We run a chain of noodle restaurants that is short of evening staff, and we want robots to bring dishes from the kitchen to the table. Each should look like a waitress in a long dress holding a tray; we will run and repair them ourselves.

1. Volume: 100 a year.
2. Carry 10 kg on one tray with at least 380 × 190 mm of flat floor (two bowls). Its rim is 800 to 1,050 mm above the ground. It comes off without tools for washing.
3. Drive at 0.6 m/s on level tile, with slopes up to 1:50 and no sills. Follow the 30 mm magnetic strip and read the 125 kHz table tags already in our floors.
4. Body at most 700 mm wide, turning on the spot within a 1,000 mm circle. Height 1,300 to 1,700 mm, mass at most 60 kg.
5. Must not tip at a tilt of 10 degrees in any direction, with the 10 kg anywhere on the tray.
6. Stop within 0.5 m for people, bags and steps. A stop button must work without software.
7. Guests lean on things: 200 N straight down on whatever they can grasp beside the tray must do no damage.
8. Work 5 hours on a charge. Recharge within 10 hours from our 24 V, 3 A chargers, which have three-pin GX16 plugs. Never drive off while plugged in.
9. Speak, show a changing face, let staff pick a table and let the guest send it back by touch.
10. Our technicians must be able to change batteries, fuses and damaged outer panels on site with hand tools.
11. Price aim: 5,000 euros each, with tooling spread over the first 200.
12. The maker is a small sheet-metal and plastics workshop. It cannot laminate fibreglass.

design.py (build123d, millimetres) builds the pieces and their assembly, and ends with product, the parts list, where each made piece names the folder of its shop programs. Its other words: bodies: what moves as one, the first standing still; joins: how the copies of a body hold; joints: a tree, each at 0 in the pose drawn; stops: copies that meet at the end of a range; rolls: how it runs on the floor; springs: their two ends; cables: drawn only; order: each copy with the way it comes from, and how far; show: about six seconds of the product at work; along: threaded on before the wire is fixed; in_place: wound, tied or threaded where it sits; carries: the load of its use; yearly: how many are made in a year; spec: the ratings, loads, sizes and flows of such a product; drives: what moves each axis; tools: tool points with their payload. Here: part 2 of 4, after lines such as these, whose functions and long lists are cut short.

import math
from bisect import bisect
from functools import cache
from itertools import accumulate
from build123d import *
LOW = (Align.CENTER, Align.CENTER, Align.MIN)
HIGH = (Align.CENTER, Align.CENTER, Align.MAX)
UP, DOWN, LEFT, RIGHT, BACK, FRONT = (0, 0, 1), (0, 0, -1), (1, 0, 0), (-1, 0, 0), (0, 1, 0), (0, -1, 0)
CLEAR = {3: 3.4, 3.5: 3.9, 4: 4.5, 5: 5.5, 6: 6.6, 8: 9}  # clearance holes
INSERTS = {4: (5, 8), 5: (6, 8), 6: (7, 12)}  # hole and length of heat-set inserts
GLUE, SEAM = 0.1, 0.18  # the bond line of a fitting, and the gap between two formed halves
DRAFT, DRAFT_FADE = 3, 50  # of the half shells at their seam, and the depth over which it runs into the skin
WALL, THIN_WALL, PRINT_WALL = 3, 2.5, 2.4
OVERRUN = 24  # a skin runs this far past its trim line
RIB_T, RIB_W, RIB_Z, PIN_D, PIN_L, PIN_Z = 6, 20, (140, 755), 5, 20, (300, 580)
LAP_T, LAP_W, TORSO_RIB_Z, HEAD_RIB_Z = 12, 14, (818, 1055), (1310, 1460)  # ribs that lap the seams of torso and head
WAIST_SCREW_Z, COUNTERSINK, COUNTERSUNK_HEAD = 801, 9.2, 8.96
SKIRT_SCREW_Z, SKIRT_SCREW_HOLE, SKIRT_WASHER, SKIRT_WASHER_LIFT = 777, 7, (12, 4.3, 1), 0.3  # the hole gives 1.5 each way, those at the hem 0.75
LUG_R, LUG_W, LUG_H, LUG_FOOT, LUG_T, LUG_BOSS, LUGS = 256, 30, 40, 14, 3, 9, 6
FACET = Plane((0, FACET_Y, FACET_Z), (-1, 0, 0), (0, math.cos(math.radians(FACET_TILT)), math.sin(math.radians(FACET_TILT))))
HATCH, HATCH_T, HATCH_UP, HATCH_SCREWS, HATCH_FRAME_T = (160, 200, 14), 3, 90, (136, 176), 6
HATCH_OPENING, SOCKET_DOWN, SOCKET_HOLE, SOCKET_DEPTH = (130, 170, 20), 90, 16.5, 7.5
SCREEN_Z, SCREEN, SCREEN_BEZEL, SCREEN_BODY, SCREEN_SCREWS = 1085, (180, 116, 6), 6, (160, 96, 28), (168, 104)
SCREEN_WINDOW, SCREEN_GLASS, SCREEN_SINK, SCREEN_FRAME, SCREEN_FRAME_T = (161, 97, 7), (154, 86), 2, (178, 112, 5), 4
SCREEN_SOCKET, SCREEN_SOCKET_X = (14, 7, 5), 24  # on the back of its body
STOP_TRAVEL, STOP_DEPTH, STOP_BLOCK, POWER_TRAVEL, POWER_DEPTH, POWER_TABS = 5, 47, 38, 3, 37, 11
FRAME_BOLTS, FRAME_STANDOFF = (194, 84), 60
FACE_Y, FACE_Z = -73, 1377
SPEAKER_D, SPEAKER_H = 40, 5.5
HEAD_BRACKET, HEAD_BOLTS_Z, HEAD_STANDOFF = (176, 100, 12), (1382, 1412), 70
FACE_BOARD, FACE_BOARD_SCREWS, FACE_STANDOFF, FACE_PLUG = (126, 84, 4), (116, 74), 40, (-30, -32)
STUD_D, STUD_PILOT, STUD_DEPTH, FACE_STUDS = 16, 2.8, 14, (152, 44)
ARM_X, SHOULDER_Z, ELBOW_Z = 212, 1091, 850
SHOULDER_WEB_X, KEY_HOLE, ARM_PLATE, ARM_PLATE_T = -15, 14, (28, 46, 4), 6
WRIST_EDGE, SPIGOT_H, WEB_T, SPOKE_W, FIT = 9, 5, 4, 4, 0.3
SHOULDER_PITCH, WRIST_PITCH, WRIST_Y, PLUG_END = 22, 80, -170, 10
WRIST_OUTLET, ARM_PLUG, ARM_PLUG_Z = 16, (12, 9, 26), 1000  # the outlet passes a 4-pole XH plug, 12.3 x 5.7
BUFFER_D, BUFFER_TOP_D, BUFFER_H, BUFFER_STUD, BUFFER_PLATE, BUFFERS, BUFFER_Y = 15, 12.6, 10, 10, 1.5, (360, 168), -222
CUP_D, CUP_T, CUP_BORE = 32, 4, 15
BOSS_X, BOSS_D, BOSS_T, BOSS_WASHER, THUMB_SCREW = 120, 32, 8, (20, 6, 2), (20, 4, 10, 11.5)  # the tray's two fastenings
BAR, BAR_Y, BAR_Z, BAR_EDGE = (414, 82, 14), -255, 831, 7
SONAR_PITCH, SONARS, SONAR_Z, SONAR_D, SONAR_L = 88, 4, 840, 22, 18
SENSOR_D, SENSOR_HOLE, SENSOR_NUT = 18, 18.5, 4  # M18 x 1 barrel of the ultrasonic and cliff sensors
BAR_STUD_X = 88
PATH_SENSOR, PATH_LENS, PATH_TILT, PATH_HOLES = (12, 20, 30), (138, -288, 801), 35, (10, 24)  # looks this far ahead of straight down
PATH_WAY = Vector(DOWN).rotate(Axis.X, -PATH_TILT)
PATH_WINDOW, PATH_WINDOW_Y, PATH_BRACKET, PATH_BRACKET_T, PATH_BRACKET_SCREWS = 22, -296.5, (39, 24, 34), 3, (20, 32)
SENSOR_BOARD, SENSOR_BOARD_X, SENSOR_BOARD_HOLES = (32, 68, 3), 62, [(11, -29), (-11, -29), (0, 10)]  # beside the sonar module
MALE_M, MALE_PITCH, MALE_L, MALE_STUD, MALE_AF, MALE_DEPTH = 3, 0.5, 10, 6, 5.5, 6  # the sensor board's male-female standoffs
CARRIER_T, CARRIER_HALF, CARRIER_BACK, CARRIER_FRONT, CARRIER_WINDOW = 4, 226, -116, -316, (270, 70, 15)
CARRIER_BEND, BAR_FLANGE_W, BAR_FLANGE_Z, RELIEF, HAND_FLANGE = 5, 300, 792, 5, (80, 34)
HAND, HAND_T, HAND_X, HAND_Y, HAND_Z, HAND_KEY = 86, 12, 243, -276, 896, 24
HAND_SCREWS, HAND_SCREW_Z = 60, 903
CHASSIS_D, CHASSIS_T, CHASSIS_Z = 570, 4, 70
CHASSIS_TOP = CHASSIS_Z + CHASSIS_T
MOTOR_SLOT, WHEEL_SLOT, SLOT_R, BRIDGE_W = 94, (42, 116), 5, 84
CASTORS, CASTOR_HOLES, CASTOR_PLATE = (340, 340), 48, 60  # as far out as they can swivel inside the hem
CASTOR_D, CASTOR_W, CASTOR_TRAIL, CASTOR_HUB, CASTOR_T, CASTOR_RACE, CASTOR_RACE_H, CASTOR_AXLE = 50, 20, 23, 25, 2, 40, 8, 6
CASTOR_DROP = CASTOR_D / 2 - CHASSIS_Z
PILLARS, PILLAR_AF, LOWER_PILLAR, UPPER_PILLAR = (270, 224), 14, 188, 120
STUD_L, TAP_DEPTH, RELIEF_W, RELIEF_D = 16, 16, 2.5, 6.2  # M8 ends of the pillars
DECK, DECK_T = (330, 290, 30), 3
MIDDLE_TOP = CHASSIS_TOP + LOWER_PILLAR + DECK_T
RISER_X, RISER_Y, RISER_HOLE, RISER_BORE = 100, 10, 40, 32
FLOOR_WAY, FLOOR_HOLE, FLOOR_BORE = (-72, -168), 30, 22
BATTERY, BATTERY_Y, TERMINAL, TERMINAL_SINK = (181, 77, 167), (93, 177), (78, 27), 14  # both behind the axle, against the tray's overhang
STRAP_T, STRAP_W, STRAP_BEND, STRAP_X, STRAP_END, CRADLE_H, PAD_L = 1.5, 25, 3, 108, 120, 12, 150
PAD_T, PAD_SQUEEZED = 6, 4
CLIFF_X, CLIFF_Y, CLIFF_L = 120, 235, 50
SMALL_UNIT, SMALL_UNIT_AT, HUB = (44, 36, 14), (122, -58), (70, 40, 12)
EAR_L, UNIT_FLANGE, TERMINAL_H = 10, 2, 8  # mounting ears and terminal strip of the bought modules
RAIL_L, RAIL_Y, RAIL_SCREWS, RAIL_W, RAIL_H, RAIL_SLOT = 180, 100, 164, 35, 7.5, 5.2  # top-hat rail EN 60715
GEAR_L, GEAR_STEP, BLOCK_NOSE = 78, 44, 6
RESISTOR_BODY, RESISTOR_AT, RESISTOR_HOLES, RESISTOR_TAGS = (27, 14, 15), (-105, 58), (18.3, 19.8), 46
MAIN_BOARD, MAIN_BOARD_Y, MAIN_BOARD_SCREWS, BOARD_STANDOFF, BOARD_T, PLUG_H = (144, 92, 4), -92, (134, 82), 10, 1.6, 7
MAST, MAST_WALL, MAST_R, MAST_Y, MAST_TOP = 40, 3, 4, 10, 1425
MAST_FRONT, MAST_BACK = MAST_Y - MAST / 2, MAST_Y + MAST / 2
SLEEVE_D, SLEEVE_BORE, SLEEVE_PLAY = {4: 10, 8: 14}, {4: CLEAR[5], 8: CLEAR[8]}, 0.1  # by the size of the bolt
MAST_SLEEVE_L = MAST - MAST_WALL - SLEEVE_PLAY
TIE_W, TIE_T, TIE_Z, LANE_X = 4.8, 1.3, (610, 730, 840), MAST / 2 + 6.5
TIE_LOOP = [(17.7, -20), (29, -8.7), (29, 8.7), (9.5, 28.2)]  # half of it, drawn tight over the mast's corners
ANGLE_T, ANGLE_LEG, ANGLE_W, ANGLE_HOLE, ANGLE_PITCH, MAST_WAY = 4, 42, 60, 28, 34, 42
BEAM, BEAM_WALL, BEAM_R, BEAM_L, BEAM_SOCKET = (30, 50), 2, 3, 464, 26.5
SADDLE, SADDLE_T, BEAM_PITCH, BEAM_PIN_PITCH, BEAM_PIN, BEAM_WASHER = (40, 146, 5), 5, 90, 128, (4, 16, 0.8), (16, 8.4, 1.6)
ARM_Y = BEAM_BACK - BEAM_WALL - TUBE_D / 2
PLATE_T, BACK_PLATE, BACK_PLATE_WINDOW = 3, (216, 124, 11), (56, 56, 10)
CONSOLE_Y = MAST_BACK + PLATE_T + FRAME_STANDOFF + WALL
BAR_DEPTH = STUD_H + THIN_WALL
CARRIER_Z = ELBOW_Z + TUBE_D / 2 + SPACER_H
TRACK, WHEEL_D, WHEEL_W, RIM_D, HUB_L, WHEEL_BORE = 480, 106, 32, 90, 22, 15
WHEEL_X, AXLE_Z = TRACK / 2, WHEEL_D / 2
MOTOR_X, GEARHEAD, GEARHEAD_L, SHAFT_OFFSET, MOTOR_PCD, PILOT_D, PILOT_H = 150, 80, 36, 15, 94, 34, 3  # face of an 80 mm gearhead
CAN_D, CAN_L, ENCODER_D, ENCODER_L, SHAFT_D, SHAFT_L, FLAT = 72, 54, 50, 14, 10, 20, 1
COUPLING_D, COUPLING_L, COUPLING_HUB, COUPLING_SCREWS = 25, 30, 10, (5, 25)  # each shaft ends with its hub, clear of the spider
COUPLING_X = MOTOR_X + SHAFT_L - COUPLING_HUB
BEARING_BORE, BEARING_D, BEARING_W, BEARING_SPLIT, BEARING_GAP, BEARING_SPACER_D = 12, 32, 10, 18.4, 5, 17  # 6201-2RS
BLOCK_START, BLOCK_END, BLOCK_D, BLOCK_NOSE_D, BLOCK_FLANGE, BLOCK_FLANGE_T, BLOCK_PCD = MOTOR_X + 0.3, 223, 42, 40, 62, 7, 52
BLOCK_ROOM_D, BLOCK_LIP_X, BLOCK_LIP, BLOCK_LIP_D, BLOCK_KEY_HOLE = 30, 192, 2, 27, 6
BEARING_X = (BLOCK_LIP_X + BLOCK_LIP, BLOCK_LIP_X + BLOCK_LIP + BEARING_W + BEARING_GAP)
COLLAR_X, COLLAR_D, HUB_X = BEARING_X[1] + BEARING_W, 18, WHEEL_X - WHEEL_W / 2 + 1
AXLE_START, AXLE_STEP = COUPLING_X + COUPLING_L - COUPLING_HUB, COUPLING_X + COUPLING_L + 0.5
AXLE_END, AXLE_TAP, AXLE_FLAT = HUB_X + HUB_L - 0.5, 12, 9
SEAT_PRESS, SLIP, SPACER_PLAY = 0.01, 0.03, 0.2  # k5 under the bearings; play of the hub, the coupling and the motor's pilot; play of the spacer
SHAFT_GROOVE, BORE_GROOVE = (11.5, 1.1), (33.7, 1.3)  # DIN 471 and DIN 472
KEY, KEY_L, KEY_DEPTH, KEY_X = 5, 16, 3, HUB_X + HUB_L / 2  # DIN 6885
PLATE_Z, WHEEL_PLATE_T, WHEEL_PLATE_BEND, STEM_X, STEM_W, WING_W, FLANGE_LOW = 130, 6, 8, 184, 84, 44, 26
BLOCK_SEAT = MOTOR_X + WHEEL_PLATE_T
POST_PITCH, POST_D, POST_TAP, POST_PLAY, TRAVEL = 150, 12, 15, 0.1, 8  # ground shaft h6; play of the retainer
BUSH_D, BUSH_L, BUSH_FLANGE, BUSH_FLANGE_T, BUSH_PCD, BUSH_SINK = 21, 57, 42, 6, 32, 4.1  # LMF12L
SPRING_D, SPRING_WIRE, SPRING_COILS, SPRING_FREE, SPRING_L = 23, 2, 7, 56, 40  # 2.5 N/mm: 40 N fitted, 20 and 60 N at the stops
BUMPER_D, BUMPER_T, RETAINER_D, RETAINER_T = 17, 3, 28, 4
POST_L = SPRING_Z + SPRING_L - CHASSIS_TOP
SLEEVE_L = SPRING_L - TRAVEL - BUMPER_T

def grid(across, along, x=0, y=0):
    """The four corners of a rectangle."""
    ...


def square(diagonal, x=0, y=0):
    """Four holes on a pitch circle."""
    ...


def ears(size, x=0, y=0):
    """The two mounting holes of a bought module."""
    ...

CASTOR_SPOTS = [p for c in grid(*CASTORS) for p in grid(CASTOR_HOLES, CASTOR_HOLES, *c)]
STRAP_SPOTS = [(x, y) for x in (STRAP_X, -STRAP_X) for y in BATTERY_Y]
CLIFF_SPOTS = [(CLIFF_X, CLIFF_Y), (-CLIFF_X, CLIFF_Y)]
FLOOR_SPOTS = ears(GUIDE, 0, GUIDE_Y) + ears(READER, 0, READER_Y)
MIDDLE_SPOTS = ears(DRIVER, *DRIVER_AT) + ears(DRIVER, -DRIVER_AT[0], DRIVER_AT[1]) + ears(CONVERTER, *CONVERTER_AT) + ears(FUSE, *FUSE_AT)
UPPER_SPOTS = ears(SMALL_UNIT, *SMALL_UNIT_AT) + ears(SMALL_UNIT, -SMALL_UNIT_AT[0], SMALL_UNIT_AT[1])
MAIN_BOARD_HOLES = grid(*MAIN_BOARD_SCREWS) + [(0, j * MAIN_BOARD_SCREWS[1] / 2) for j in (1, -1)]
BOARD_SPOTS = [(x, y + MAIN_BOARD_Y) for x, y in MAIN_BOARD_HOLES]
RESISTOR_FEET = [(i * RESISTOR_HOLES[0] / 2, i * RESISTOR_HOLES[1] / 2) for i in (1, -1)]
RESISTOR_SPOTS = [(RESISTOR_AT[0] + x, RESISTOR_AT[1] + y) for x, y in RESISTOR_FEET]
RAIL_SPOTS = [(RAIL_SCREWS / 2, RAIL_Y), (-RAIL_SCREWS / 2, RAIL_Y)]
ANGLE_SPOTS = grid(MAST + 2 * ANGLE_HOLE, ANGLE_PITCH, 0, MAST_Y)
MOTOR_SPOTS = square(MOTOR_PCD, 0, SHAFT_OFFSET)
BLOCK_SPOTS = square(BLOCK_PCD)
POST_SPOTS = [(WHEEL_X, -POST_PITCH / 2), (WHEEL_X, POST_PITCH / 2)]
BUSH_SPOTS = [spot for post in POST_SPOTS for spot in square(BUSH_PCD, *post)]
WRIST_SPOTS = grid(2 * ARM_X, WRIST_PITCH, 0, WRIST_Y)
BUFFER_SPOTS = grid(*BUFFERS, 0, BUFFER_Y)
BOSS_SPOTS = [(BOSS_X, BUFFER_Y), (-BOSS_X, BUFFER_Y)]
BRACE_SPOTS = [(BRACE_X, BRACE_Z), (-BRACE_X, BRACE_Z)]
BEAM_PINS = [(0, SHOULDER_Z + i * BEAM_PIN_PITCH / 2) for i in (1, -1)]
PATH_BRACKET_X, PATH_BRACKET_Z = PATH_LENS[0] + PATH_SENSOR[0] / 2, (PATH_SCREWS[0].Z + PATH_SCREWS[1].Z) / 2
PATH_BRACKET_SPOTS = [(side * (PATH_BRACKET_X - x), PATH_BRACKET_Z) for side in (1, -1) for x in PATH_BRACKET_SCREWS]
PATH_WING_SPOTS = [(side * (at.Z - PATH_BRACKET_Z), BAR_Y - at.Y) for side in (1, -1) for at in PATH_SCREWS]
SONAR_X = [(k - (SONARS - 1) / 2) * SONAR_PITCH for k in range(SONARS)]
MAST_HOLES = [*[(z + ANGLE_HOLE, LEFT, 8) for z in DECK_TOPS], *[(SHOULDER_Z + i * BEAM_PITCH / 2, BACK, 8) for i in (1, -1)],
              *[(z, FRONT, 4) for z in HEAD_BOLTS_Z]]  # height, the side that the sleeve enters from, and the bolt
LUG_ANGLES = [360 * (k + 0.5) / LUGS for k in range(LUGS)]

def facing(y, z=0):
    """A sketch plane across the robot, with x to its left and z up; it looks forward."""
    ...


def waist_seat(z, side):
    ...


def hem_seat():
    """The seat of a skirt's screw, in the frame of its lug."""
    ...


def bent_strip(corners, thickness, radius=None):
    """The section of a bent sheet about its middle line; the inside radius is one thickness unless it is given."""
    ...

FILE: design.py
def make_tray_cup():
    """Bonded under the tray; it drops over a buffer."""
    with BuildPart() as cup:
        with BuildSketch():
            Circle(CUP_D / 2)
            Circle(CUP_BORE / 2, mode=Mode.SUBTRACT)
        extrude(amount=CUP_T)
    return cup.part


def make_tray_boss():
    """Bonded under the tray; a thumb screw through the carrier holds it down."""
    with BuildPart() as boss:
        with BuildSketch():
            Circle(BOSS_D / 2)
            Circle(5 / 2, mode=Mode.SUBTRACT)  # M5
        extrude(amount=BOSS_T)
    return boss.part


def make_tray_washer():
    return ring(*BOSS_WASHER)


def make_path_bracket():
    """An angle whose wing takes a path sensor; turned over, it fits the other side. Its underside lies on z = 0, the wing's inner face on x = 0."""
    t, (foot, wide, wing) = PATH_BRACKET_T, PATH_BRACKET
    section = bent_strip([(-foot, t / 2), (t / 2, t / 2), (t / 2, wing)], t)
    with BuildPart() as bracket:
        extrude(facing(0) * section, amount=wide / 2, both=True)
        with BuildSketch():
            with Locations(*[(-x, 0) for x in PATH_BRACKET_SCREWS]):
                Circle(CLEAR[4] / 2)
        extrude(amount=t, mode=Mode.SUBTRACT)
        with BuildSketch(Plane.YZ):
            with Locations(*PATH_WING_SPOTS):
                Circle(3 / 2)  # M3
        extrude(amount=t, mode=Mode.SUBTRACT)
    return bracket.part


def bar_body(wall):
    """The sensor bar's outside (wall 0) or inside; its rim lies on z = 0."""
    lean = OVERRUN * math.tan(math.radians(DRAFT)) - wall
    with BuildPart() as body:
        with BuildSketch(Plane.XY.offset(-OVERRUN)):
            RectangleRounded(BAR[0] + 2 * lean, BAR[1] + 2 * lean, BAR[2] + lean)
        extrude(amount=OVERRUN + BAR_DEPTH - wall, taper=DRAFT)
        fillet(body.edges().group_by(Axis.Z)[-1], BAR_EDGE - wall)
    return body.part


def make_sensor_bar():
    outer, inner = bar_body(0), bar_body(THIN_WALL)
    with BuildPart() as bar:
        add(outer)
        add(inner, mode=Mode.SUBTRACT)
        split(bisect_by=Plane.XY.offset(GLUE))
        with Locations(*[(x, SONAR_Z - BAR_Z, BAR_DEPTH) for x in SONAR_X]):
            Hole(SENSOR_HOLE / 2, 2 * THIN_WALL)
        with BuildSketch(facing(-BAR[1] / 2, BAR_Y - PATH_WINDOW_Y)):  # the path sensors look out through the underside
            with GridLocations(2 * PATH_LENS[0], 0, 2, 1):
                Circle(PATH_WINDOW / 2)
        extrude(amount=-3 * THIN_WALL, mode=Mode.SUBTRACT)
    return bar.part


def make_tray_carrier():
    """One sheet: the plate on the wrists, a flange down for the sensor bar and a flange up for each hand. Its underside lies on z = 0."""
    t, bend_y = CARRIER_T, BAR_Y + CARRIER_T + CARRIER_BEND
    hand = bent_strip([(CARRIER_HALF - t, t / 2), (HAND_X - t / 2, t / 2), (HAND_X - t / 2, HAND_FLANGE[1])], t, CARRIER_BEND)
    bar = bent_strip([(bend_y + 4 * t, t / 2), (BAR_Y + t / 2, t / 2), (BAR_Y + t / 2, BAR_FLANGE_Z - CARRIER_Z)], t, CARRIER_BEND)
    with BuildPart() as carrier:
        with BuildSketch() as plate:
            with Locations((0, (CARRIER_BACK + CARRIER_FRONT) / 2)):
                Rectangle(2 * CARRIER_HALF, CARRIER_BACK - CARRIER_FRONT)
            fillet(plate.vertices().group_by(Axis.Y)[-1], 10)
            with Locations((0, bend_y + t)):
                Rectangle(BAR_FLANGE_W + 2 * RELIEF, 200, align=(Align.CENTER, Align.MAX), mode=Mode.SUBTRACT)
            fillet(plate.vertices().group_by(Axis.Y)[0].filter_by(lambda v: abs(v.X) < CARRIER_HALF - 1), 8)
            with Locations((0, WRIST_Y)):
                RectangleRounded(*CARRIER_WINDOW, mode=Mode.SUBTRACT)
            with Locations(*WRIST_SPOTS, *BOSS_SPOTS):
                Circle(CLEAR[6] / 2, mode=Mode.SUBTRACT)
            with Locations(*BUFFER_SPOTS):
                Circle(4 / 2, mode=Mode.SUBTRACT)  # M4
        extrude(amount=t)
        flange = extrude(facing(CARRIER_FRONT) * hand, amount=HAND_FLANGE[0], dir=BACK)
        mirror(flange, Plane.YZ)
        extrude(Plane.YZ * bar, amount=BAR_FLANGE_W / 2, both=True)
        fillet(carrier.edges().filter_by(Axis.Y).group_by(Axis.Z)[0], 8)
        with BuildSketch(Plane.YZ):
            with Locations((HAND_Y, HAND_SCREW_Z - CARRIER_Z)), GridLocations(HAND_SCREWS, 0, 2, 1):
                Circle(CLEAR[4] / 2)
        extrude(amount=HAND_X, both=True, mode=Mode.SUBTRACT)
        with BuildSketch(facing(BAR_Y, BAR_Z - CARRIER_Z)):
            with GridLocations(2 * BAR_STUD_X, 0, 2, 1):
                Circle(CLEAR[3.5] / 2)
            with Locations(*ears(HUB), *[(x, z - BAR_Z) for x, z in PATH_BRACKET_SPOTS]):
                Circle(4 / 2)  # M4
            with Locations((SENSOR_BOARD_X, 0)), Locations(*SENSOR_BOARD_HOLES):
                Circle(CLEAR[3] / 2)
        extrude(amount=-t, mode=Mode.SUBTRACT)
    return carrier.part


# ---------------------------------------------------------------- Chassis, decks and mast

def make_chassis_plate():
    with BuildPart() as plate:
        with BuildSketch() as outline:
            Circle(CHASSIS_D / 2)
            with GridLocations(WHEEL_X + BRIDGE_W / 2, 0, 2, 1):
                Rectangle(WHEEL_X - BRIDGE_W / 2, MOTOR_SLOT, mode=Mode.SUBTRACT)
            with GridLocations(TRACK, 0, 2, 1):
                Rectangle(*WHEEL_SLOT, mode=Mode.SUBTRACT)
            fillet([corner for slot in outline.faces()[0].inner_wires() for corner in slot.vertices()], SLOT_R)
            holes = [(CLEAR[6], CASTOR_SPOTS + grid(TRACK, POST_PITCH)), (4, STRAP_SPOTS), (CLEAR[8], grid(*PILLARS)), (CLEAR[4], FLOOR_SPOTS),
                     (SENSOR_HOLE, CLIFF_SPOTS), (FLOOR_HOLE, [FLOOR_WAY])]
            for diameter, spots in holes:
                with Locations(*spots):
                    Circle(diameter / 2, mode=Mode.SUBTRACT)
            with PolarLocations(LUG_R, LUGS, LUG_ANGLES[0]):
                Circle(CLEAR[6] / 2, mode=Mode.SUBTRACT)
        extrude(amount=CHASSIS_T)
    return plate.part


def deck(holes, mast_way):
    with BuildPart() as plate:
        with BuildSketch():
            RectangleRounded(*DECK)
            for diameter, spots in [(CLEAR[8], grid(*PILLARS) + ANGLE_SPOTS), (RISER_HOLE, [(RISER_X, RISER_Y), (-RISER_X, RISER_Y)]), *holes]:
                with Locations(*spots):
                    Circle(diameter / 2, mode=Mode.SUBTRACT)
            if mast_way:
                with Locations((0, MAST_Y)):
                    RectangleRounded(MAST_WAY, MAST_WAY, MAST_R, mode=Mode.SUBTRACT)
        extrude(amount=DECK_T)
    return plate.part


def make_middle_deck():
    return deck([(3, MIDDLE_SPOTS)], mast_way=False)


def make_upper_deck():
    return deck([(3, UPPER_SPOTS + RESISTOR_SPOTS), (CLEAR[4], RAIL_SPOTS), (CLEAR[3], BOARD_SPOTS)], mast_way=True)


def stud_outline(z):
    """Radius and height of an M8 stud with its relief, standing on z."""
    return [(RELIEF_D / 2, z), (RELIEF_D / 2, z + RELIEF_W), (4, z + RELIEF_W), (4, z + STUD_L - 1), (3, z + STUD_L), (0, z + STUD_L)]


def hexagon_post(across_flats, length, turned):
    """A length of hexagon bar, tapped M8 from below, with a turned outline on top."""
    with BuildPart() as post:
        with BuildSketch():
            RegularPolygon(across_flats / 2, 6, major_radius=False)
        extrude(amount=length)
        with BuildSketch(Plane.XZ):
            Polygon((0, length), *turned, align=None)
        revolve(axis=Axis.Z)
        Cylinder(8 / 2, TAP_DEPTH, align=LOW, mode=Mode.SUBTRACT)
    return post.part


def make_lower_pillar():
    return hexagon_post(PILLAR_AF, LOWER_PILLAR, stud_outline(LOWER_PILLAR))


def make_upper_pillar():
    return hexagon_post(PILLAR_AF, UPPER_PILLAR, stud_outline(UPPER_PILLAR))


def make_battery_cradle():
    t, half = STRAP_T, BATTERY[1] / 2 + 0.5 + STRAP_T / 2
    section = bent_strip([(-half, CRADLE_H), (-half, t / 2), (half, t / 2), (half, CRADLE_H)], t)
    with BuildPart() as cradle:
        extrude(Plane.YZ * section, amount=STRAP_END, both=True)
        with GridLocations(2 * STRAP_X, 0, 2, 1):
            Hole(CLEAR[4] / 2)
    return cradle.part


def strap_corners():
    foot, half, top = STRAP_T / 2, BATTERY[0] / 2 + 0.5 + STRAP_T / 2, BATTERY[2] + PAD_SQUEEZED + STRAP_T / 2
    return [(-STRAP_END, foot), (-half, foot), (-half, top), (half, top), (half, foot), (STRAP_END, foot)]


def make_battery_strap():
    section = bent_strip(strap_corners(), STRAP_T, STRAP_BEND)
    with BuildPart() as strap:
        extrude(facing(0) * section, amount=STRAP_W / 2, both=True)
        with GridLocations(2 * STRAP_X, 0, 2, 1):
            Hole(CLEAR[4] / 2)
    return strap.part


def make_battery_pad():
    with BuildPart() as pad:
        with BuildSketch():
            RectangleRounded(PAD_L, STRAP_W, 3)
        extrude(amount=PAD_T)
    return pad.part


def make_mast_angle():
    section = bent_strip([(ANGLE_T / 2, ANGLE_LEG), (ANGLE_T / 2, ANGLE_T / 2), (ANGLE_LEG, ANGLE_T / 2)], ANGLE_T)
    with BuildPart() as angle:
        extrude(facing(0) * section, amount=ANGLE_W / 2, both=True)
        with Locations((ANGLE_HOLE, 0)), GridLocations(0, ANGLE_PITCH, 1, 2):
            Hole(CLEAR[8] / 2)
        with Locations(Plane.YZ), Locations((0, ANGLE_HOLE)):
            Hole(CLEAR[8] / 2)
    return angle.part


def box_section(wide, high, wall, radius):
    with BuildSketch(mode=Mode.PRIVATE) as section:
        RectangleRounded(wide, high, radius)
        RectangleRounded(wide - 2 * wall, high - 2 * wall, radius - wall, mode=Mode.SUBTRACT)
    return section.sketch


def make_mast():
    section = box_section(MAST, MAST, MAST_WALL, MAST_R)
    with BuildPart() as mast:
        extrude(section, amount=MAST_TOP - MIDDLE_TOP)
        for z, way, bolt in MAST_HOLES:
            with Locations(Plane((0, 0, z - MIDDLE_TOP), z_dir=way)):
                Cylinder(CLEAR[bolt] / 2, 2 * MAST, mode=Mode.SUBTRACT)
                Cylinder(SLEEVE_D[bolt] / 2, MAST, align=LOW, mode=Mode.SUBTRACT)
        with BuildSketch(facing(0, -MIDDLE_TOP)):  # the saddle's pins, in the front wall only
            with Locations(*BEAM_PINS):
                Circle(BEAM_PIN[0] / 2)
        extrude(amount=MAST, mode=Mode.SUBTRACT)
    return mast.part


def make_shoulder_beam():
    section = box_section(*BEAM, BEAM_WALL, BEAM_R)
    with BuildPart() as beam:
        extrude(Plane.YZ * section, amount=BEAM_L / 2, both=True)
        with BuildSketch(facing(0)):  # arm screws, in the back wall only
            with Locations(*grid(2 * ARM_X, SHOULDER_PITCH)):
                Circle(CLEAR[8] / 2)
        extrude(amount=-BEAM[0], mode=Mode.SUBTRACT)
        with Locations((0, 0, -BEAM[1] / 2)), GridLocations(2 * ARM_X, 0, 2, 1):  # the arm tubes enter from below
            Cylinder(BEAM_SOCKET / 2, 2 * BEAM_WALL, align=LOW, mode=Mode.SUBTRACT)
    return beam.part


def make_beam_saddle():
    """Welded behind the shoulder beam. Two pins level it on the mast, and two bolts, over and under the beam, hold it."""
    with BuildPart() as plate:
        with BuildSketch():
            RectangleRounded(*SADDLE)
            for diameter, pitch in ((CLEAR[8], BEAM_PITCH), (BEAM_PIN[0], BEAM_PIN_PITCH)):
                with GridLocations(0, pitch, 1, 2):
                    Circle(diameter / 2, mode=Mode.SUBTRACT)
        extrude(amount=SADDLE_T)
    return plate.part


def make_arm_plate():
    """Lies under the heads of the arm screws and carries their pull to the corners of the beam."""
    with BuildPart() as plate:
        with BuildSketch():
            RectangleRounded(*ARM_PLATE)
            with GridLocations(0, SHOULDER_PITCH, 1, 2):
                Circle(CLEAR[8] / 2, mode=Mode.SUBTRACT)
        extrude(amount=ARM_PLATE_T)
    return plate.part


def make_back_plate():
    """Carries the torso on four standoffs."""
    with BuildPart() as plate:
        with BuildSketch():
            RectangleRounded(*BACK_PLATE)
            with GridLocations(MAST + BACK_PLATE_WINDOW[0] + 16, 0, 2, 1):
                RectangleRounded(*BACK_PLATE_WINDOW, mode=Mode.SUBTRACT)
            with Locations(*grid(*FRAME_BOLTS)):
                Circle(CLEAR[6] / 2, mode=Mode.SUBTRACT)
            with Locations((0, SHOULDER_Z - SCREEN_Z)), GridLocations(0, BEAM_PITCH, 1, 2):
                Circle(CLEAR[8] / 2, mode=Mode.SUBTRACT)
            with Locations(*[(x, z - SCREEN_Z) for x, z in BRACE_SPOTS]):
                Circle(CLEAR[5] / 2, mode=Mode.SUBTRACT)  # M4, with play for the bonded brace
        extrude(amount=PLATE_T)
    return plate.part


def make_head_bracket():
    with BuildPart() as plate:
        with BuildSketch():
            RectangleRounded(*HEAD_BRACKET)
            holes = [(CLEAR[3.5], grid(*FACE_STUDS)), (CLEAR[3], grid(*FACE_BOARD_SCREWS)), (CLEAR[4], [(0, z - FACE_Z) for z in HEAD_BOLTS_Z])]
            for diameter, spots in holes:
                with Locations(*spots):
                    Circle(diameter / 2, mode=Mode.SUBTRACT)
        extrude(amount=PLATE_T)
    return plate.part


def bare_board(outline, holes):
    with BuildPart() as board:
        with BuildSketch():
            RectangleRounded(*outline)
            with Locations(*holes):
                Circle(3.2 / 2, mode=Mode.SUBTRACT)
        extrude(amount=BOARD_T)
    return board.part


def make_main_board():
    return bare_board(MAIN_BOARD, MAIN_BOARD_HOLES)


def make_face_board():
    return bare_board(FACE_BOARD, grid(*FACE_BOARD_SCREWS))


def make_sensor_board():
    return bare_board(SENSOR_BOARD, SENSOR_BOARD_HOLES)


# ---------------------------------------------------------------- Drive module

def make_wheel_plate():
    """Rides on two posts; motor and bearing block are screwed to the two faces of its flange. Its underside lies on z = 0."""
    t = WHEEL_PLATE_T
    section = bent_strip([(MOTOR_X + t / 2, FLANGE_LOW - PLATE_Z), (MOTOR_X + t / 2, t / 2), (STEM_X, t / 2)], t, WHEEL_PLATE_BEND)
    with BuildPart() as plate:
        extrude(facing(0) * section, amount=STEM_W / 2, both=True)
        with BuildSketch() as top:
            with Locations((WHEEL_X, 0)):
                SlotCenterToCenter(POST_PITCH, WING_W, rotation=90)
            with Locations(((STEM_X + WHEEL_X) / 2, 0)):
                Rectangle(WHEEL_X - STEM_X, STEM_W)
            fillet(top.vertices().filter_by(lambda v: abs(abs(v.Y) - STEM_W / 2) < 0.01 and v.X > STEM_X + 1), 12)
            with Locations(*POST_SPOTS):
                Circle(BUSH_D / 2, mode=Mode.SUBTRACT)  # H7
            with Locations(*BUSH_SPOTS):
                Circle(4 / 2, mode=Mode.SUBTRACT)  # M4
        extrude(amount=t)
        with BuildSketch(Plane((MOTOR_X, 0, AXLE_Z - PLATE_Z), BACK, LEFT)):
            Circle(BLOCK_NOSE_D / 2 + FIT)
            with Locations(*MOTOR_SPOTS):
                Circle(CLEAR[5] / 2)
            with Locations(*BLOCK_SPOTS):
                Circle(5 / 2)  # M5
        extrude(amount=t, mode=Mode.SUBTRACT)
    return plate.part


def make_bearing_block():
    """Its nose passes through the wheel plate and takes the gearhead's pilot, so that shaft and axle are lined up by this one turned piece.
    Along z, which is measured from the robot's middle."""
    nose, body, pilot, room, lip, bore, groove = (d / 2 for d in (BLOCK_NOSE_D, BLOCK_D, PILOT_D, BLOCK_ROOM_D, BLOCK_LIP_D, BEARING_D, BORE_GROOVE[0]))
    flange_end, pilot_end, groove_end = BLOCK_SEAT + BLOCK_FLANGE_T, MOTOR_X + PILOT_H + 1, COLLAR_X + BORE_GROOVE[1]
    with BuildPart() as block:
        with BuildSketch(Plane.XZ):
            Polygon((pilot + 0.5, BLOCK_START), (nose - 0.5, BLOCK_START), (nose, BLOCK_START + 0.5), (nose, BLOCK_SEAT), (BLOCK_FLANGE / 2, BLOCK_SEAT),
                    (BLOCK_FLANGE / 2, flange_end), (body, flange_end), (body, BLOCK_END - 0.5), (body - 0.5, BLOCK_END), (bore + 0.5, BLOCK_END),
                    (bore, BLOCK_END - 0.5), (bore, groove_end), (groove, groove_end), (groove, COLLAR_X), (bore, COLLAR_X), (bore, BEARING_X[0]),
                    (lip, BEARING_X[0]), (lip, BLOCK_LIP_X), (room, BLOCK_LIP_X), (room, pilot_end), (pilot, pilot_end), (pilot, BLOCK_START + 0.5), align=None)
        revolve(axis=Axis.Z)
        with Locations(*BLOCK_SPOTS):
            Hole(CLEAR[5] / 2, 2 * BLOCK_END)
        with Locations(Plane((0, 0, COUPLING_X + COUPLING_SCREWS[1]), z_dir=LEFT)):  # the key reaches the axle's set screw here
            Cylinder(BLOCK_KEY_HOLE / 2, BLOCK_D, align=LOW, mode=Mode.SUBTRACT)
    return block.part


def make_bearing_spacer():
    """Lies between the inner rings, so that the second bearing is pressed home against the axle's collar with no load on the balls."""
    with BuildPart() as spacer:
        with BuildSketch():
            Circle(BEARING_SPACER_D / 2)
            Circle((BEARING_BORE + SPACER_PLAY) / 2, mode=Mode.SUBTRACT)
        extrude(amount=BEARING_GAP)
    return spacer.part


def make_axle():
    """Along z, which is measured from the robot's middle; the flat and the keyway look along x."""
    end, seat, hub, groove = (SHAFT_D - SLIP) / 2, (BEARING_BORE + SEAT_PRESS) / 2, (WHEEL_BORE - SLIP) / 2, BEARING_X[0] - SHAFT_GROOVE[1]
    with BuildPart() as axle:
        with BuildSketch(Plane.XZ):
            Polygon((0, AXLE_START), (end - 0.5, AXLE_START), (end, AXLE_START + 0.5), (end, AXLE_STEP), (seat - 0.4, AXLE_STEP), (seat, AXLE_STEP + 0.4),
                    (seat, groove), (SHAFT_GROOVE[0] / 2, groove), (SHAFT_GROOVE[0] / 2, BEARING_X[0]), (seat, BEARING_X[0]), (seat, COLLAR_X),
                    (COLLAR_D / 2, COLLAR_X), (COLLAR_D / 2, HUB_X), (hub, HUB_X), (hub, AXLE_END - 0.5), (hub - 0.5, AXLE_END), (0, AXLE_END), align=None)
        revolve(axis=Axis.Z)
        with Locations((0, 0, AXLE_END)):
            Hole(6 / 2, AXLE_TAP)  # M6
        with BuildSketch(Plane((WHEEL_BORE / 2 - KEY_DEPTH, 0, KEY_X), UP, LEFT)):
            SlotOverall(KEY_L, KEY)
        extrude(amount=KEY, mode=Mode.SUBTRACT)
        with Locations((SHAFT_D / 2 - FLAT, 0, AXLE_START)):  # flat for the coupling's set screw
            Box(SHAFT_D, SHAFT_D, AXLE_FLAT, align=(Align.MIN, Align.CENTER, Align.MIN), mode=Mode.SUBTRACT)
    return axle.part


def make_suspension_post():
    """A length of hardened and ground shaft, tapped at both ends."""
    with BuildPart() as post:
        Cylinder(POST_D / 2, POST_L, align=LOW)
        chamfer(post.edges().filter_by(GeomType.CIRCLE), 0.5)
        with Locations((0, 0, 0), (0, 0, POST_L - POST_TAP)):
            Cylinder(6 / 2, POST_TAP, align=LOW, mode=Mode.SUBTRACT)  # M6
    return post.part


def make_spring_retainer():
    """Seats on the post's end at z = 0; its sleeve guides the spring and ends the upward travel."""
    bore = (POST_D + POST_PLAY) / 2
    with BuildPart() as retainer:
        with BuildSketch(Plane.XZ):
            Polygon((bore, 0), (bore, -SLEEVE_L), (BUMPER_D / 2 - 0.3, -SLEEVE_L), (BUMPER_D / 2, 0.3 - SLEEVE_L), (BUMPER_D / 2, 0),
                    (RETAINER_D / 2, 0), (RETAINER_D / 2, RETAINER_T), (CLEAR[6] / 2, RETAINER_T), (CLEAR[6] / 2, 0), align=None)
        revolve(axis=Axis.Z)
    return retainer.part


def ring(outer, inner, height):
    with BuildPart() as piece:
        with BuildSketch():
            Circle(outer / 2)
            Circle(inner / 2, mode=Mode.SUBTRACT)
        extrude(amount=height)
    return piece.part

def mast_sleeve(bolt):
    """Passes through one wall of the mast and stands on the other, so that its bolt clamps solid metal."""
    return ring(SLEEVE_D[bolt] - SLEEVE_PLAY, SLEEVE_BORE[bolt], MAST_SLEEVE_L)


def make_mast_sleeve():
    return mast_sleeve(8)


def make_head_sleeve():
    return mast_sleeve(4)


def make_suspension_spring():
    return ring(SPRING_D, SPRING_D - 2 * SPRING_WIRE, SPRING_L)


def make_bumper():
    return ring(BUMPER_D, POST_D + 0.2, BUMPER_T)


# ---------------------------------------------------------------- Bought parts

NUT_SIZES = {4: (7, 3.2, 5), 6: (10, 5.2, 7), 8: (13, 6.8, 9.2)}  # across flats, height of the hexagon, height over the insert
STANDOFF_SIZES = {3: (5.5, 8), 4: (7, 10), 6: (10, 14)}  # across flats, thread depth
CAP_HEADS = {3: (5.5, 2.5), 4: (7, 3), 5: (8.5, 4), 6: (10, 5), 8: (13, 6)}  # head, key
BUTTON_HEADS = {3: (5.7, 1.65, 2), 4: (7.6, 2.2, 2.5), 5: (9.5, 2.75, 3), 6: (10.5, 3.3, 4)}  # head, its height, key


def turned(outline):
    with BuildPart() as piece:
        with BuildSketch(Plane.XZ):
            Polygon(*outline, align=None)
        revolve(axis=Axis.Z)
    return piece.part


def socket_screw(d, length, head, top, key, depth):
    lead = min(0.12 * d, 0.6)
    blank = turned([(0, -length), (d / 2 - lead, -length), (d / 2, lead - length), (d / 2, 0), *head, (0, top)])
    with BuildPart() as screw:
        add(blank)
        with BuildSketch(Plane.XY.offset(top)):
            RegularPolygon(key / 2, 6, major_radius=False)
        extrude(amount=-depth, mode=Mode.SUBTRACT)
    return screw.part


@cache
def make_cap_screw(d, length):
    head, key = CAP_HEADS[d]
    return socket_screw(d, length, [(head / 2, 0), (head / 2, 0.9 * d), (0.45 * head, d)], d, key, 0.55 * d)


@cache
def make_button_screw(d, length):
    head, height, key = BUTTON_HEADS[d]
    return socket_screw(d, length, [(head / 2, 0), (head / 2, 0.15 * height), (0.45 * head, 0.4 * height), (0.34 * head, 0.75 * height), (0.23 * head, height)], height, key, 0.6 * height)


def make_countersunk_screw():
    radius = COUNTERSUNK_HEAD / 2
    blank = turned([(0, -12), (1.5, -12), (2, -11.5), (2, 2 - radius), (radius, 0), (0, 0)])
    with BuildPart() as screw:
        add(blank)
        with BuildSketch():
            RegularPolygon(2.5 / 2, 6, major_radius=False)
        extrude(amount=-1.5, mode=Mode.SUBTRACT)
    return screw.part


def make_set_screw():
    return socket_screw(4, 8, [], 0, 2, 2.3)


def make_tapping_screw():
    blank = turned([(0, -13), (0.35, -13), (1.75, -10.2), (1.75, 0), (3.3, 0), (3.3, 1.7), (2.25, 2.9), (0, 2.9)])
    with BuildPart() as screw:
        add(blank)
        with Locations((0, 0, 2.9)):
            for angle in (0, 90):
                Box(3.6, 0.8, 3, rotation=(0, 0, angle), mode=Mode.SUBTRACT)
    return screw.part


def hexagon_nut(across_flats, d, height):
    with BuildPart() as nut:
        with BuildSketch():
            RegularPolygon(across_flats / 2, 6, major_radius=False)
            Circle(d / 2, mode=Mode.SUBTRACT)
        extrude(amount=height)
    return nut.part


def make_lock_nut(d):
    across_flats, height, overall = NUT_SIZES[d]
    hexagon = hexagon_nut(across_flats, d, height)
    collar = turned([(d / 2, height), (0.47 * across_flats, height), (0.4 * across_flats, overall), (d / 2, overall)])
    with BuildPart() as nut:
        add([hexagon, collar])
    return nut.part


@cache
def make_standoff(d, length):
    across_flats, depth = STANDOFF_SIZES[d]
    with BuildPart() as standoff:
        with BuildSketch():
            RegularPolygon(across_flats / 2, 6, major_radius=False)
        extrude(amount=length)
        with Locations((0, 0, 0), (0, 0, length - min(depth, length / 2))):
            Cylinder(d / 2, min(depth, length / 2), align=LOW, mode=Mode.SUBTRACT)
    return standoff.part


def make_male_standoff():
    up, down = (Align.CENTER, Align.CENTER, Align.MIN), (Align.CENTER, Align.CENTER, Align.MAX)
    with BuildPart() as standoff:
        Cylinder(0.59 * MALE_AF, MALE_L, align=up)
        chamfer(standoff.edges().filter_by(GeomType.CIRCLE), 0.08 * MALE_AF)  # turned ends, which cut the hexagon's corners
        with BuildSketch():
            RegularPolygon(MALE_AF / 2, 6, major_radius=False, rotation=30)
        extrude(amount=MALE_L, mode=Mode.INTERSECT)
        with Locations((0, 0, MALE_L)):
            Cylinder(MALE_M / 2, MALE_DEPTH, align=down, mode=Mode.SUBTRACT)  # female thread, at its major diameter
        Cylinder(MALE_M / 2 - 0.65 * MALE_PITCH, 1.5 * MALE_PITCH, align=down)  # undercut
        with Locations((0, 0, -1.5 * MALE_PITCH)):
            Cylinder(MALE_M / 2, MALE_STUD - 1.5 * MALE_PITCH, align=down)  # stud
        chamfer(standoff.edges().group_by(Axis.Z)[0], 0.6 * MALE_PITCH)
    return standoff.part


def make_insert(d):
    hole, length = INSERTS[d]
    return turned([(d / 2, 0), (d / 2, -length), (hole / 2, -length), (hole / 2, 0)])


def make_pin():
    return turned([(0, 0), (PIN_D / 2 - 0.5, 0), (PIN_D / 2, 0.5), (PIN_D / 2, PIN_L - 0.5), (PIN_D / 2 - 0.5, PIN_L), (0, PIN_L)])


def make_spring_pin():
    d, length, wall = BEAM_PIN
    with BuildPart() as pin:
        Cylinder(d / 2, length, align=HIGH)
        chamfer(pin.edges().filter_by(GeomType.CIRCLE), wall / 2)
        Cylinder(d / 2 - wall, length, align=HIGH, mode=Mode.SUBTRACT)
        Box(0.5, d, length, align=(Align.CENTER, Align.MAX, Align.MAX), mode=Mode.SUBTRACT)
    return pin.part


def make_thumb_screw():
    head, disc, collar, height = THUMB_SCREW
    blank = turned([(0, -12), (2, -12), (2.5, -11.5), (2.5, 0), (collar / 2, 0), (collar / 2, height - disc), (head / 2, height - disc), (head / 2, height), (0, height)])
    with BuildPart() as screw:
        add(blank)
        with Locations((0, 0, height - disc / 2)), PolarLocations(head / 2, 36):  # straight knurl
            Box(0.6, 0.6, disc, rotation=(0, 0, 45), mode=Mode.SUBTRACT)
    return screw.part


def make_cable_tie():
    """Drawn closed round the mast and the leads beside and behind it; the mast's axis is z."""
    with BuildSketch() as bundle:
        Polygon(*[(side * x, y) for side in (1, -1) for x, y in TIE_LOOP[::side]], align=None)
    with BuildPart() as tie:
        with BuildSketch():
            add(bundle.sketch)
            offset(amount=TIE_T)
            add(bundle.sketch, mode=Mode.SUBTRACT)
        extrude(amount=TIE_W / 2, both=True)
        with Locations((0, -MAST / 2, 0)):
            Box(8, 5.6, 7.9, align=(Align.CENTER, Align.MAX, Align.CENTER))
    return tie.part


def make_grommet(hole, bore, panel):
    rim = hole / 2 + 2.5
    return turned([(bore / 2, 2), (bore / 2, -panel - 2), (hole / 2, -panel - 2), (rim - 1.3, -panel), (hole / 2, -panel), (hole / 2, 0), (rim, 0), (rim - 1, 2)])


def make_bush():
    """Its flange stands on z = 0; the balls and seals inside are not drawn."""
    low, bore, shell = BUSH_FLANGE_T - BUSH_L, (POST_D + SLIP) / 2, (BUSH_D - SLIP) / 2
    blank = turned([(bore, low + 0.4), (bore + 0.4, low), (shell - 0.4, low), (shell, low + 0.4), (shell, 0), (BUSH_FLANGE / 2, 0),
                    (BUSH_FLANGE / 2, BUSH_FLANGE_T), (bore + 0.4, BUSH_FLANGE_T), (bore, BUSH_FLANGE_T - 0.4)])
    with BuildPart() as bush:
        add(blank)
        with Locations(*[(x, y, BUSH_FLANGE_T) for x, y in square(BUSH_PCD)]):
            CounterBoreHole(CLEAR[4] / 2, 7.5 / 2, BUSH_SINK, BUSH_FLANGE_T)
    return bush.part


def make_shaft_circlip():
    inner = SHAFT_GROOVE[0] / 2
    with BuildPart() as clip:
        with BuildSketch():
            with Locations((0, 0.36)):
                Circle(inner + 1.44)
            with Locations((0, -inner - 0.4)):
                RectangleRounded(10, 4, 1)
            Circle(inner, mode=Mode.SUBTRACT)
            Rectangle(3.3, 3 * inner, align=(Align.CENTER, Align.MAX), mode=Mode.SUBTRACT)
            with Locations((0, -inner - 0.8)), GridLocations(6.7, 0, 2, 1):
                Circle(0.85, mode=Mode.SUBTRACT)
        extrude(amount=1)
    return clip.part


def make_bore_circlip():
    outer = BORE_GROOVE[0] / 2
    with BuildPart() as clip:
        with BuildSketch():
            Circle(outer)
            with Locations((0, -0.64)):
                Circle(outer - 2.56, mode=Mode.SUBTRACT)
            with Locations((0, 4 - outer)), GridLocations(11.6, 0, 2, 1):
                Circle(2.6)
                Circle(1.25, mode=Mode.SUBTRACT)
            Rectangle(6.6, 2 * outer, align=(Align.CENTER, Align.MAX), mode=Mode.SUBTRACT)
        extrude(amount=1.2)
    return clip.part


def make_key():
    with BuildPart() as key:
        with BuildSketch():
            SlotOverall(KEY_L, KEY)
        extrude(amount=KEY)
    return key.part


def make_gearmotor():
    """The shaft leaves the face at the origin along z; the body lies above it, toward y."""
    with BuildPart() as motor:
        with BuildSketch():
            with Locations((0, SHAFT_OFFSET)):
                RectangleRounded(GEARHEAD, GEARHEAD, 4)
        extrude(amount=-GEARHEAD_L)
        with Locations((0, SHAFT_OFFSET, -GEARHEAD_L)):
            Cylinder(CAN_D / 2, CAN_L, align=HIGH)
            Cylinder(ENCODER_D / 2, CAN_L + ENCODER_L, align=HIGH)
        fillet(motor.edges().filter_by(GeomType.CIRCLE).filter_by(lambda e: e.radius > 20 and e.center().Z < -GEARHEAD_L - 1), 3)
        Cylinder((PILOT_D - SLIP) / 2, PILOT_H, align=LOW)
        with Locations((0, 0, PILOT_H)):
            Hole(SHAFT_D / 2 + 0.05, 20)
        with Locations(*MOTOR_SPOTS):
            Hole(5 / 2, 12)
    return motor.part


def make_gearmotor_shaft():
    with BuildPart() as shaft:
        with Locations((0, 0, -16)):
            Cylinder(SHAFT_D / 2, SHAFT_L + 16, align=LOW)
        with Locations((SHAFT_D / 2 - FLAT, 0, 6)):
            Box(SHAFT_D, SHAFT_D, SHAFT_L, align=(Align.MIN, Align.CENTER, Align.MIN), mode=Mode.SUBTRACT)
    return shaft.part


def make_coupling():
    with BuildPart() as coupling:
        Cylinder(COUPLING_D / 2, COUPLING_L, align=LOW)
        with Locations((0, 0, 0), (0, 0, COUPLING_L - COUPLING_HUB - 1)):  # the spider lies 1 behind each hub
            Cylinder(SHAFT_D / 2, COUPLING_HUB + 1, align=LOW, mode=Mode.SUBTRACT)
        with Locations((0, 0, COUPLING_L / 2)), PolarLocations(COUPLING_D / 2, 6):  # its arms, between the jaws
            Box(1.5, 4, 8, mode=Mode.SUBTRACT)
        with Locations(*[Plane((COUPLING_D / 2, 0, z), z_dir=LEFT) for z in COUPLING_SCREWS]):
            Hole(4 / 2, COUPLING_D / 2)
    return coupling.part


def make_wheel_hub():
    """z = 0 is the inner side of the wheel."""
    dish, boss = RIM_D / 2 - 5, HUB_X - WHEEL_X + WHEEL_W / 2
    blank = turned([(WHEEL_BORE / 2, boss), (14, boss), (17, 9), (dish, 9), (dish + 1, 0), (RIM_D / 2, 0), (RIM_D / 2, WHEEL_W), (dish + 1, WHEEL_W),
                    (dish, 17), (17, 17), (14, boss + HUB_L), (WHEEL_BORE / 2, boss + HUB_L)])
    with BuildPart() as hub:
        add(blank)
        with PolarLocations(28, 5):
            Hole(7)
        Box(WHEEL_BORE / 2 + 2.3, KEY, 2 * WHEEL_W, align=(Align.MIN, Align.CENTER, Align.CENTER), mode=Mode.SUBTRACT)
    return hub.part


def make_tyre():
    with BuildPart() as tyre:
        Cylinder(WHEEL_D / 2, WHEEL_W, align=LOW)
        fillet(tyre.edges().filter_by(GeomType.CIRCLE), 4)
        Hole(RIM_D / 2)
    return tyre.part


def make_castor_plate():
    floor = 2 * CASTOR_T + CASTOR_RACE_H + 0.2
    race = turned([(0, -CASTOR_T), (0, -floor - 1.8), (3.6, -floor - 1.8), (5.8, -floor), (4, -floor), (4, -5.6), (18.4, -5.6), (14.4, -CASTOR_T)])
    with BuildPart() as plate:
        with BuildSketch():
            RectangleRounded(CASTOR_PLATE, CASTOR_PLATE, 5)
            with GridLocations(CASTOR_HOLES, CASTOR_HOLES, 2, 2):
                Circle(6.2 / 2, mode=Mode.SUBTRACT)
        extrude(amount=-CASTOR_T)
        add(race)
    return plate.part


def make_castor_fork():
    top, wide = -CASTOR_T - CASTOR_RACE_H, CASTOR_HUB + 2 * CASTOR_T
    with BuildPart() as fork:
        with BuildSketch(Plane.XZ):
            with Locations((-CASTOR_TRAIL, CASTOR_DROP)):
                Circle(1.3 * CASTOR_AXLE)
            with Locations((0, top - CASTOR_RACE_H / 2)):
                Rectangle(CASTOR_RACE, CASTOR_RACE_H)
            make_hull()
        extrude(amount=wide / 2, both=True)
        with Locations((0, 0, top - CASTOR_T)):
            Box(100, CASTOR_HUB, 100, align=HIGH, mode=Mode.SUBTRACT)
        with Locations((0, 0, top)):
            Cone(CASTOR_RACE / 2, 0.46 * CASTOR_RACE, CASTOR_RACE_H / 2, align=LOW)
            Cylinder(4.1, 3 * CASTOR_RACE_H, mode=Mode.SUBTRACT)
        with BuildSketch(Plane.XZ):
            with Locations((-CASTOR_TRAIL, CASTOR_DROP)):
                Circle(CASTOR_AXLE / 2)
        extrude(amount=wide / 2, both=True)
        for side in (1, -1):  # bolt head and nut
            with BuildSketch(Plane((-CASTOR_TRAIL, side * wide / 2, CASTOR_DROP), LEFT, (0, side, 0))):
                RegularPolygon(0.8 * CASTOR_AXLE, 6, major_radius=False)
            extrude(amount=4)
    return fork.part


def make_castor_wheel():
    with BuildPart() as wheel:
        Cylinder(CASTOR_D / 2, CASTOR_W)
        fillet(wheel.edges().filter_by(GeomType.CIRCLE), 3)
        with Locations((0, 0, CASTOR_W / 2), (0, 0, -CASTOR_W / 2)):
            Cylinder(0.33 * CASTOR_D, 0.6 * CASTOR_W, mode=Mode.SUBTRACT)
        Cylinder(7.4, CASTOR_HUB - 0.4)
        Hole(CASTOR_AXLE / 2 + 0.1)
    return wheel.part


def make_battery():
    length, width, height = BATTERY
    with BuildPart() as battery:
        with BuildSketch():
            RectangleRounded(length, width, 4)
        extrude(amount=height)
        with Locations(*[(i * length / 2, width / 2, height) for i in (1, -1)]):  # the terminals stand in two corners
            Box(50, 46, 2 * TERMINAL_SINK, mode=Mode.SUBTRACT)
        with Locations(*[(i * TERMINAL[0], TERMINAL[1], height - TERMINAL_SINK) for i in (1, -1)]):
            Box(12, 4, TERMINAL_SINK - 1, align=LOW)
    return battery.part


def make_module(size, screw=3, terminals=False, fins=False):
    """A cased module with two mounting ears."""
    length, width, height = size
    with BuildPart() as module:
        with BuildSketch():
            RectangleRounded(length + 2 * EAR_L, width - 6, 4)
            with Locations(*ears(size)):
                Circle(CLEAR[screw] / 2, mode=Mode.SUBTRACT)
        extrude(amount=UNIT_FLANGE)
        with BuildSketch():
            RectangleRounded(length, width, 2)
        extrude(amount=height)
        if terminals:
            with Locations((0, width / 2 - 7, height)):
                Box(length - 8, 10, TERMINAL_H, align=LOW)
        if fins:
            with Locations((0, -8, height)), GridLocations(8, 0, int(length / 8) - 1, 1):
                Box(2, width - 22, TERMINAL_H, align=LOW)
    return module.part


def make_rail():
    half, web = RAIL_W / 2, RAIL_W / 2 - 4
    with BuildPart() as rail:
        with BuildSketch(Plane.YZ):
            Polygon((0, 0), (web, 0), (web, RAIL_H - 1), (half, RAIL_H - 1), (half, RAIL_H), (web - 1, RAIL_H), (web - 1, 1), (0, 1), align=None)
            mirror(about=Plane.YZ)
        extrude(amount=RAIL_L / 2, both=True)
        with GridLocations(RAIL_SCREWS, 0, 2, 1):
            Hole(RAIL_SLOT / 2)
    return rail.part


def make_rail_device(width, nose, lever=0):
    """Clips on the top-hat rail, whose face is z = 0."""
    half = RAIL_W / 2
    with BuildPart() as device:
        with BuildSketch(Plane.YZ):
            Polygon((0, 0), (half, 0), (half, -1), (half - 1.5, -1), (half - 1.5, -2.5), (half + 2, -5), (GEAR_L / 2, -5), (GEAR_L / 2, GEAR_STEP),
                    (22.5, GEAR_STEP), (22.5, GEAR_STEP + nose), (0, GEAR_STEP + nose), align=None)
            mirror(about=Plane.YZ)
        extrude(amount=width / 2, both=True)
        if lever:
            with Locations((0, 6, GEAR_STEP + nose)):
                Box(width - 5, 8, lever, align=LOW)
    return device.part


def make_resistor():
    length, width, height = RESISTOR_BODY
    with BuildPart() as resistor:
        with BuildSketch():
            with Locations(*RESISTOR_FEET):
                RectangleRounded(8.6, 8.2, 1)
                Circle(3.2 / 2, mode=Mode.SUBTRACT)
        extrude(amount=UNIT_FLANGE)
        Box(length, width, height, align=LOW)
        with Locations((0, 0, height / 2)):
            Box(RESISTOR_TAGS + 4, 4, 2)
    return resistor.part


def make_cliff_sensor():
    return turned([(0, 1), (SENSOR_D / 2 - 2, 1), (SENSOR_D / 2 - 2, 0), (SENSOR_D / 2, 0), (SENSOR_D / 2, CLIFF_L - 6), (5, CLIFF_L), (0, CLIFF_L)])


def make_path_sensor():
    """Looks along z from its face at z = 0; two screws pass through its side."""
    with BuildPart() as sensor:
        Box(*PATH_SENSOR, align=HIGH)
        fillet(sensor.edges().filter_by(Axis.X), 1.5)
        Hole(3, 0.5)
        with Locations(*[Plane((0, 0, -depth), z_dir=LEFT) for depth in PATH_HOLES]):
            Cylinder(CLEAR[3] / 2, PATH_SENSOR[0], mode=Mode.SUBTRACT)
    return sensor.part


def make_arm_plug():
    """Plug and socket, mated."""
    with BuildPart() as connector:
        Box(*ARM_PLUG, align=LOW)
        chamfer(connector.edges().filter_by(Axis.Z), 1)
    return connector.part


def make_sonar():
    return turned([(0, -SONAR_L), (SENSOR_D / 2 - 0.5, -SONAR_L), (SENSOR_D / 2, 0.5 - SONAR_L), (SENSOR_D / 2, 0), (SONAR_D / 2, 0), (SONAR_D / 2 - 1, 2), (7.5, 2), (7.5, 1.5), (0, 1.5)])


def make_speaker():
    return turned([(0, -1), (0, -SPEAKER_H), (10, -SPEAKER_H), (10, -4), (15, -4), (SPEAKER_D / 2, -1.5), (SPEAKER_D / 2, 0), (SPEAKER_D / 2 - 2.5, 0), (7, -2)])


def make_hand():
    with BuildPart() as plate:
        with BuildSketch():
            RectangleRounded(HAND, HAND, 8)
        extrude(amount=HAND_T)
        fillet(plate.edges().group_by(Axis.Z)[-1], 2.5)
        with Locations((0, 0, HAND_T)):
            Hole(HAND_KEY / 2, 1.5)
        with Locations((0, HAND_SCREW_Z - HAND_Z)), GridLocations(HAND_SCREWS, 0, 2, 1):
            Cylinder(4 / 2, 8, align=LOW, mode=Mode.SUBTRACT)
    return plate.part


def make_hand_light():
    return turned([(0, HAND_T - 1.5), (HAND_KEY / 2, HAND_T - 1.5), (HAND_KEY / 2, HAND_T), (0, HAND_T)])


def make_screen():
    with BuildPart() as screen:
        with BuildSketch():
            RectangleRounded(*SCREEN)
        extrude(amount=SCREEN_BEZEL)
        fillet(screen.edges().group_by(Axis.Z)[-1], 2)
        with BuildSketch():
            RectangleRounded(*SCREEN_BODY[:2], SCREEN_WINDOW[2])
        extrude(amount=-SCREEN_BODY[2])
        with Locations((0, 0, -SCREEN_BODY[2])), GridLocations(2 * SCREEN_SOCKET_X, 0, 2, 1):
            Box(*SCREEN_SOCKET, align=HIGH)
        with Locations((0, 0, SCREEN_BEZEL)):
            Box(*SCREEN_GLASS, 1, align=HIGH, mode=Mode.SUBTRACT)
        with Locations(*[(x, y, SCREEN_BEZEL) for x, y in grid(*SCREEN_SCREWS)]):
            CounterBoreHole(CLEAR[3] / 2, 3.1, SCREEN_SINK, SCREEN_BEZEL)
    return screen.part


def make_screen_glass():
    with BuildPart() as glass:
        with Locations((0, 0, SCREEN_BEZEL)):
            Box(*SCREEN_GLASS, 1, align=HIGH)
    return glass.part


def make_stop_body():
    return turned([(0, 5), (0, -13), (11, -13), (11, 0), (14.75, 0), (14.75, 10), (13.75, 11), (9.15, 11), (9.15, 5)])


def make_stop_head():
    with BuildPart() as head:
        with Locations((0, 0, 20)):
            Cylinder(20, 19, align=LOW)
        fillet(head.edges().group_by(Axis.Z)[-1], 9.5)
        with Locations((0, 0, 5 + STOP_TRAVEL)):
            Cylinder(9, 15, align=LOW)
    return head.part


def make_stop_contacts():
    with BuildPart() as contacts:
        with Locations((0, 0, -13)):
            Box(29.5, 29.5, 6, align=HIGH)
            Box(9.7, STOP_BLOCK, STOP_DEPTH - 13, align=HIGH)
    return contacts.part


def make_power_body():
    barrel = turned([(0, -0.3 - POWER_TRAVEL), (0, -30), (10, -30), (10, -16), (11, -16), (11, 0), (12.5, 0), (12.5, 1.4), (11.7, 2.2), (8.6, 2.2), (8.6, -0.3 - POWER_TRAVEL)])
    with BuildPart() as body:
        add(barrel)
        with Locations((0, 0, -30)), GridLocations(POWER_TABS, 0, 2, 1):
            Box(0.5, 2.8, POWER_DEPTH - 30, align=HIGH)
    return body.part


def make_power_button():
    return turned([(0, -0.3), (8.5, -0.3), (8.5, 2.5), (0, 2.5)])


def make_charge_socket():
    shell = turned([(0, 1), (0, -SOCKET_DEPTH), (8, -SOCKET_DEPTH), (8, -2.5), (9.5, -2.5), (9.5, 0), (8, 0), (8, 11.5), (6.6, 11.5), (6.6, 1)])
    with BuildPart() as socket:
        add(shell)
        with PolarLocations(3.8, 3, 30):
            Cylinder(1, 9.5, align=LOW)
    return socket.part


def make_buffer_stud():
    with BuildPart() as stud:
        Cylinder(4 / 2, BUFFER_STUD, align=LOW)
        chamfer(stud.edges().group_by(Axis.Z)[-1], 0.4)
        Cylinder(BUFFER_D / 2 - 1, BUFFER_PLATE, align=HIGH)
    return stud.part


def make_buffer():
    with BuildPart() as foot:
        Cone(BUFFER_TOP_D / 2, BUFFER_D / 2, BUFFER_H, align=HIGH)
        fillet(foot.edges().group_by(Axis.Z)[0], 0.9)
        Cylinder(BUFFER_D / 2 - 1, BUFFER_PLATE, align=HIGH, mode=Mode.SUBTRACT)
    return foot.part


# ---------------------------------------------------------------- Places

def seat(point, way=UP):
    """A place whose z axis looks that way."""
    return Plane(point, z_dir=way).location


def placed(piece, places):
    return [place * piece for place in places]


def level(spots, z, way=UP):
    return [seat((x, y, z), way) for x, y in spots]


def across(spots, y, way):
    return [seat((x, y, z), way) for x, z in spots]


def both(*places):
    """The places on the left, then the same turned half round for the right."""
    return [Rot(0, 0, turn) * place for turn in (0, 180) for place in places]


def on_axle(x):
    return Plane((x, 0, AXLE_Z), BACK, LEFT).location


def on_back(x, z, depth=0):
    return Plane((x, CONSOLE_Y - depth, z), RIGHT, BACK).location


def arms(y=0, z=0):
    return [Pos(side * ARM_X, ARM_Y + y, ELBOW_Z + z) for side in (1, -1)]


CASTOR_PLACES = [Pos(x, y, CHASSIS_Z) * Rot(0, 0, -90) for x, y in grid(*CASTORS)]
LUG_PLACES = [Rot(0, 0, angle + 90) * Pos(0, -LUG_R, CHASSIS_TOP) for angle in LUG_ANGLES]
HEM_PLACES = [place * hem_seat() for place in LUG_PLACES]
WAIST_PLACES, SKIRT_PLACES = ([waist_seat(z, side).location for side in (-1, 1)] for z in (WAIST_SCREW_Z, SKIRT_SCREW_Z))
LAP_PLACES = both(facing(LAP_T / 2).location)
SLEEVE_PLACES = [seat(Vector(0, MAST_Y, z) + Vector(way) * (MAST_WALL - MAST / 2), way) for z, way, _ in MAST_HOLES]
BATTERY_PLACES = [Pos(0, y, CHASSIS_TOP + STRAP_T) * Rot(0, 0, turn) for y, turn in zip(BATTERY_Y, (0, 180))]  # their posts face each other
PATH_PLACES = [Plane((side * PATH_LENS[0], *PATH_LENS[1:]), LEFT, PATH_WAY).location for side in (1, -1)]
PATH_BRACKET_PLACES = [Plane((side * PATH_BRACKET_X, BAR_Y, PATH_BRACKET_Z), (side, 0, 0), FRONT).location for side in (1, -1)]
HAND_PLACES = [Plane((side * HAND_X, HAND_Y, HAND_Z), (0, side, 0), (side, 0, 0)).location for side in (1, -1)]
SOCKET_PLACE = FACET.location * Pos(0, -SOCKET_DOWN, -WALL)
HATCH_PLACE = FACET.location * Pos(0, HATCH_UP)
BEAM_BOLTS = [(0, SHOULDER_Z + i * BEAM_PITCH / 2) for i in (1, -1)]
HEAD_BOLTS = [(0, z) for z in HEAD_BOLTS_Z]
FRAME_SPOTS = grid(*FRAME_BOLTS, 0, SCREEN_Z)
FACE_SPOTS = grid(*FACE_BOARD_SCREWS, 0, FACE_Z)
BAR_STUDS = [(BAR_STUD_X, BAR_Z), (-BAR_STUD_X, BAR_Z)]
BRACKET_Y = MAST_FRONT - PLATE_T
FACE_BOARD_Y = BRACKET_Y - FACE_STANDOFF
SENSOR_BOARD_Y = BAR_Y - MALE_L
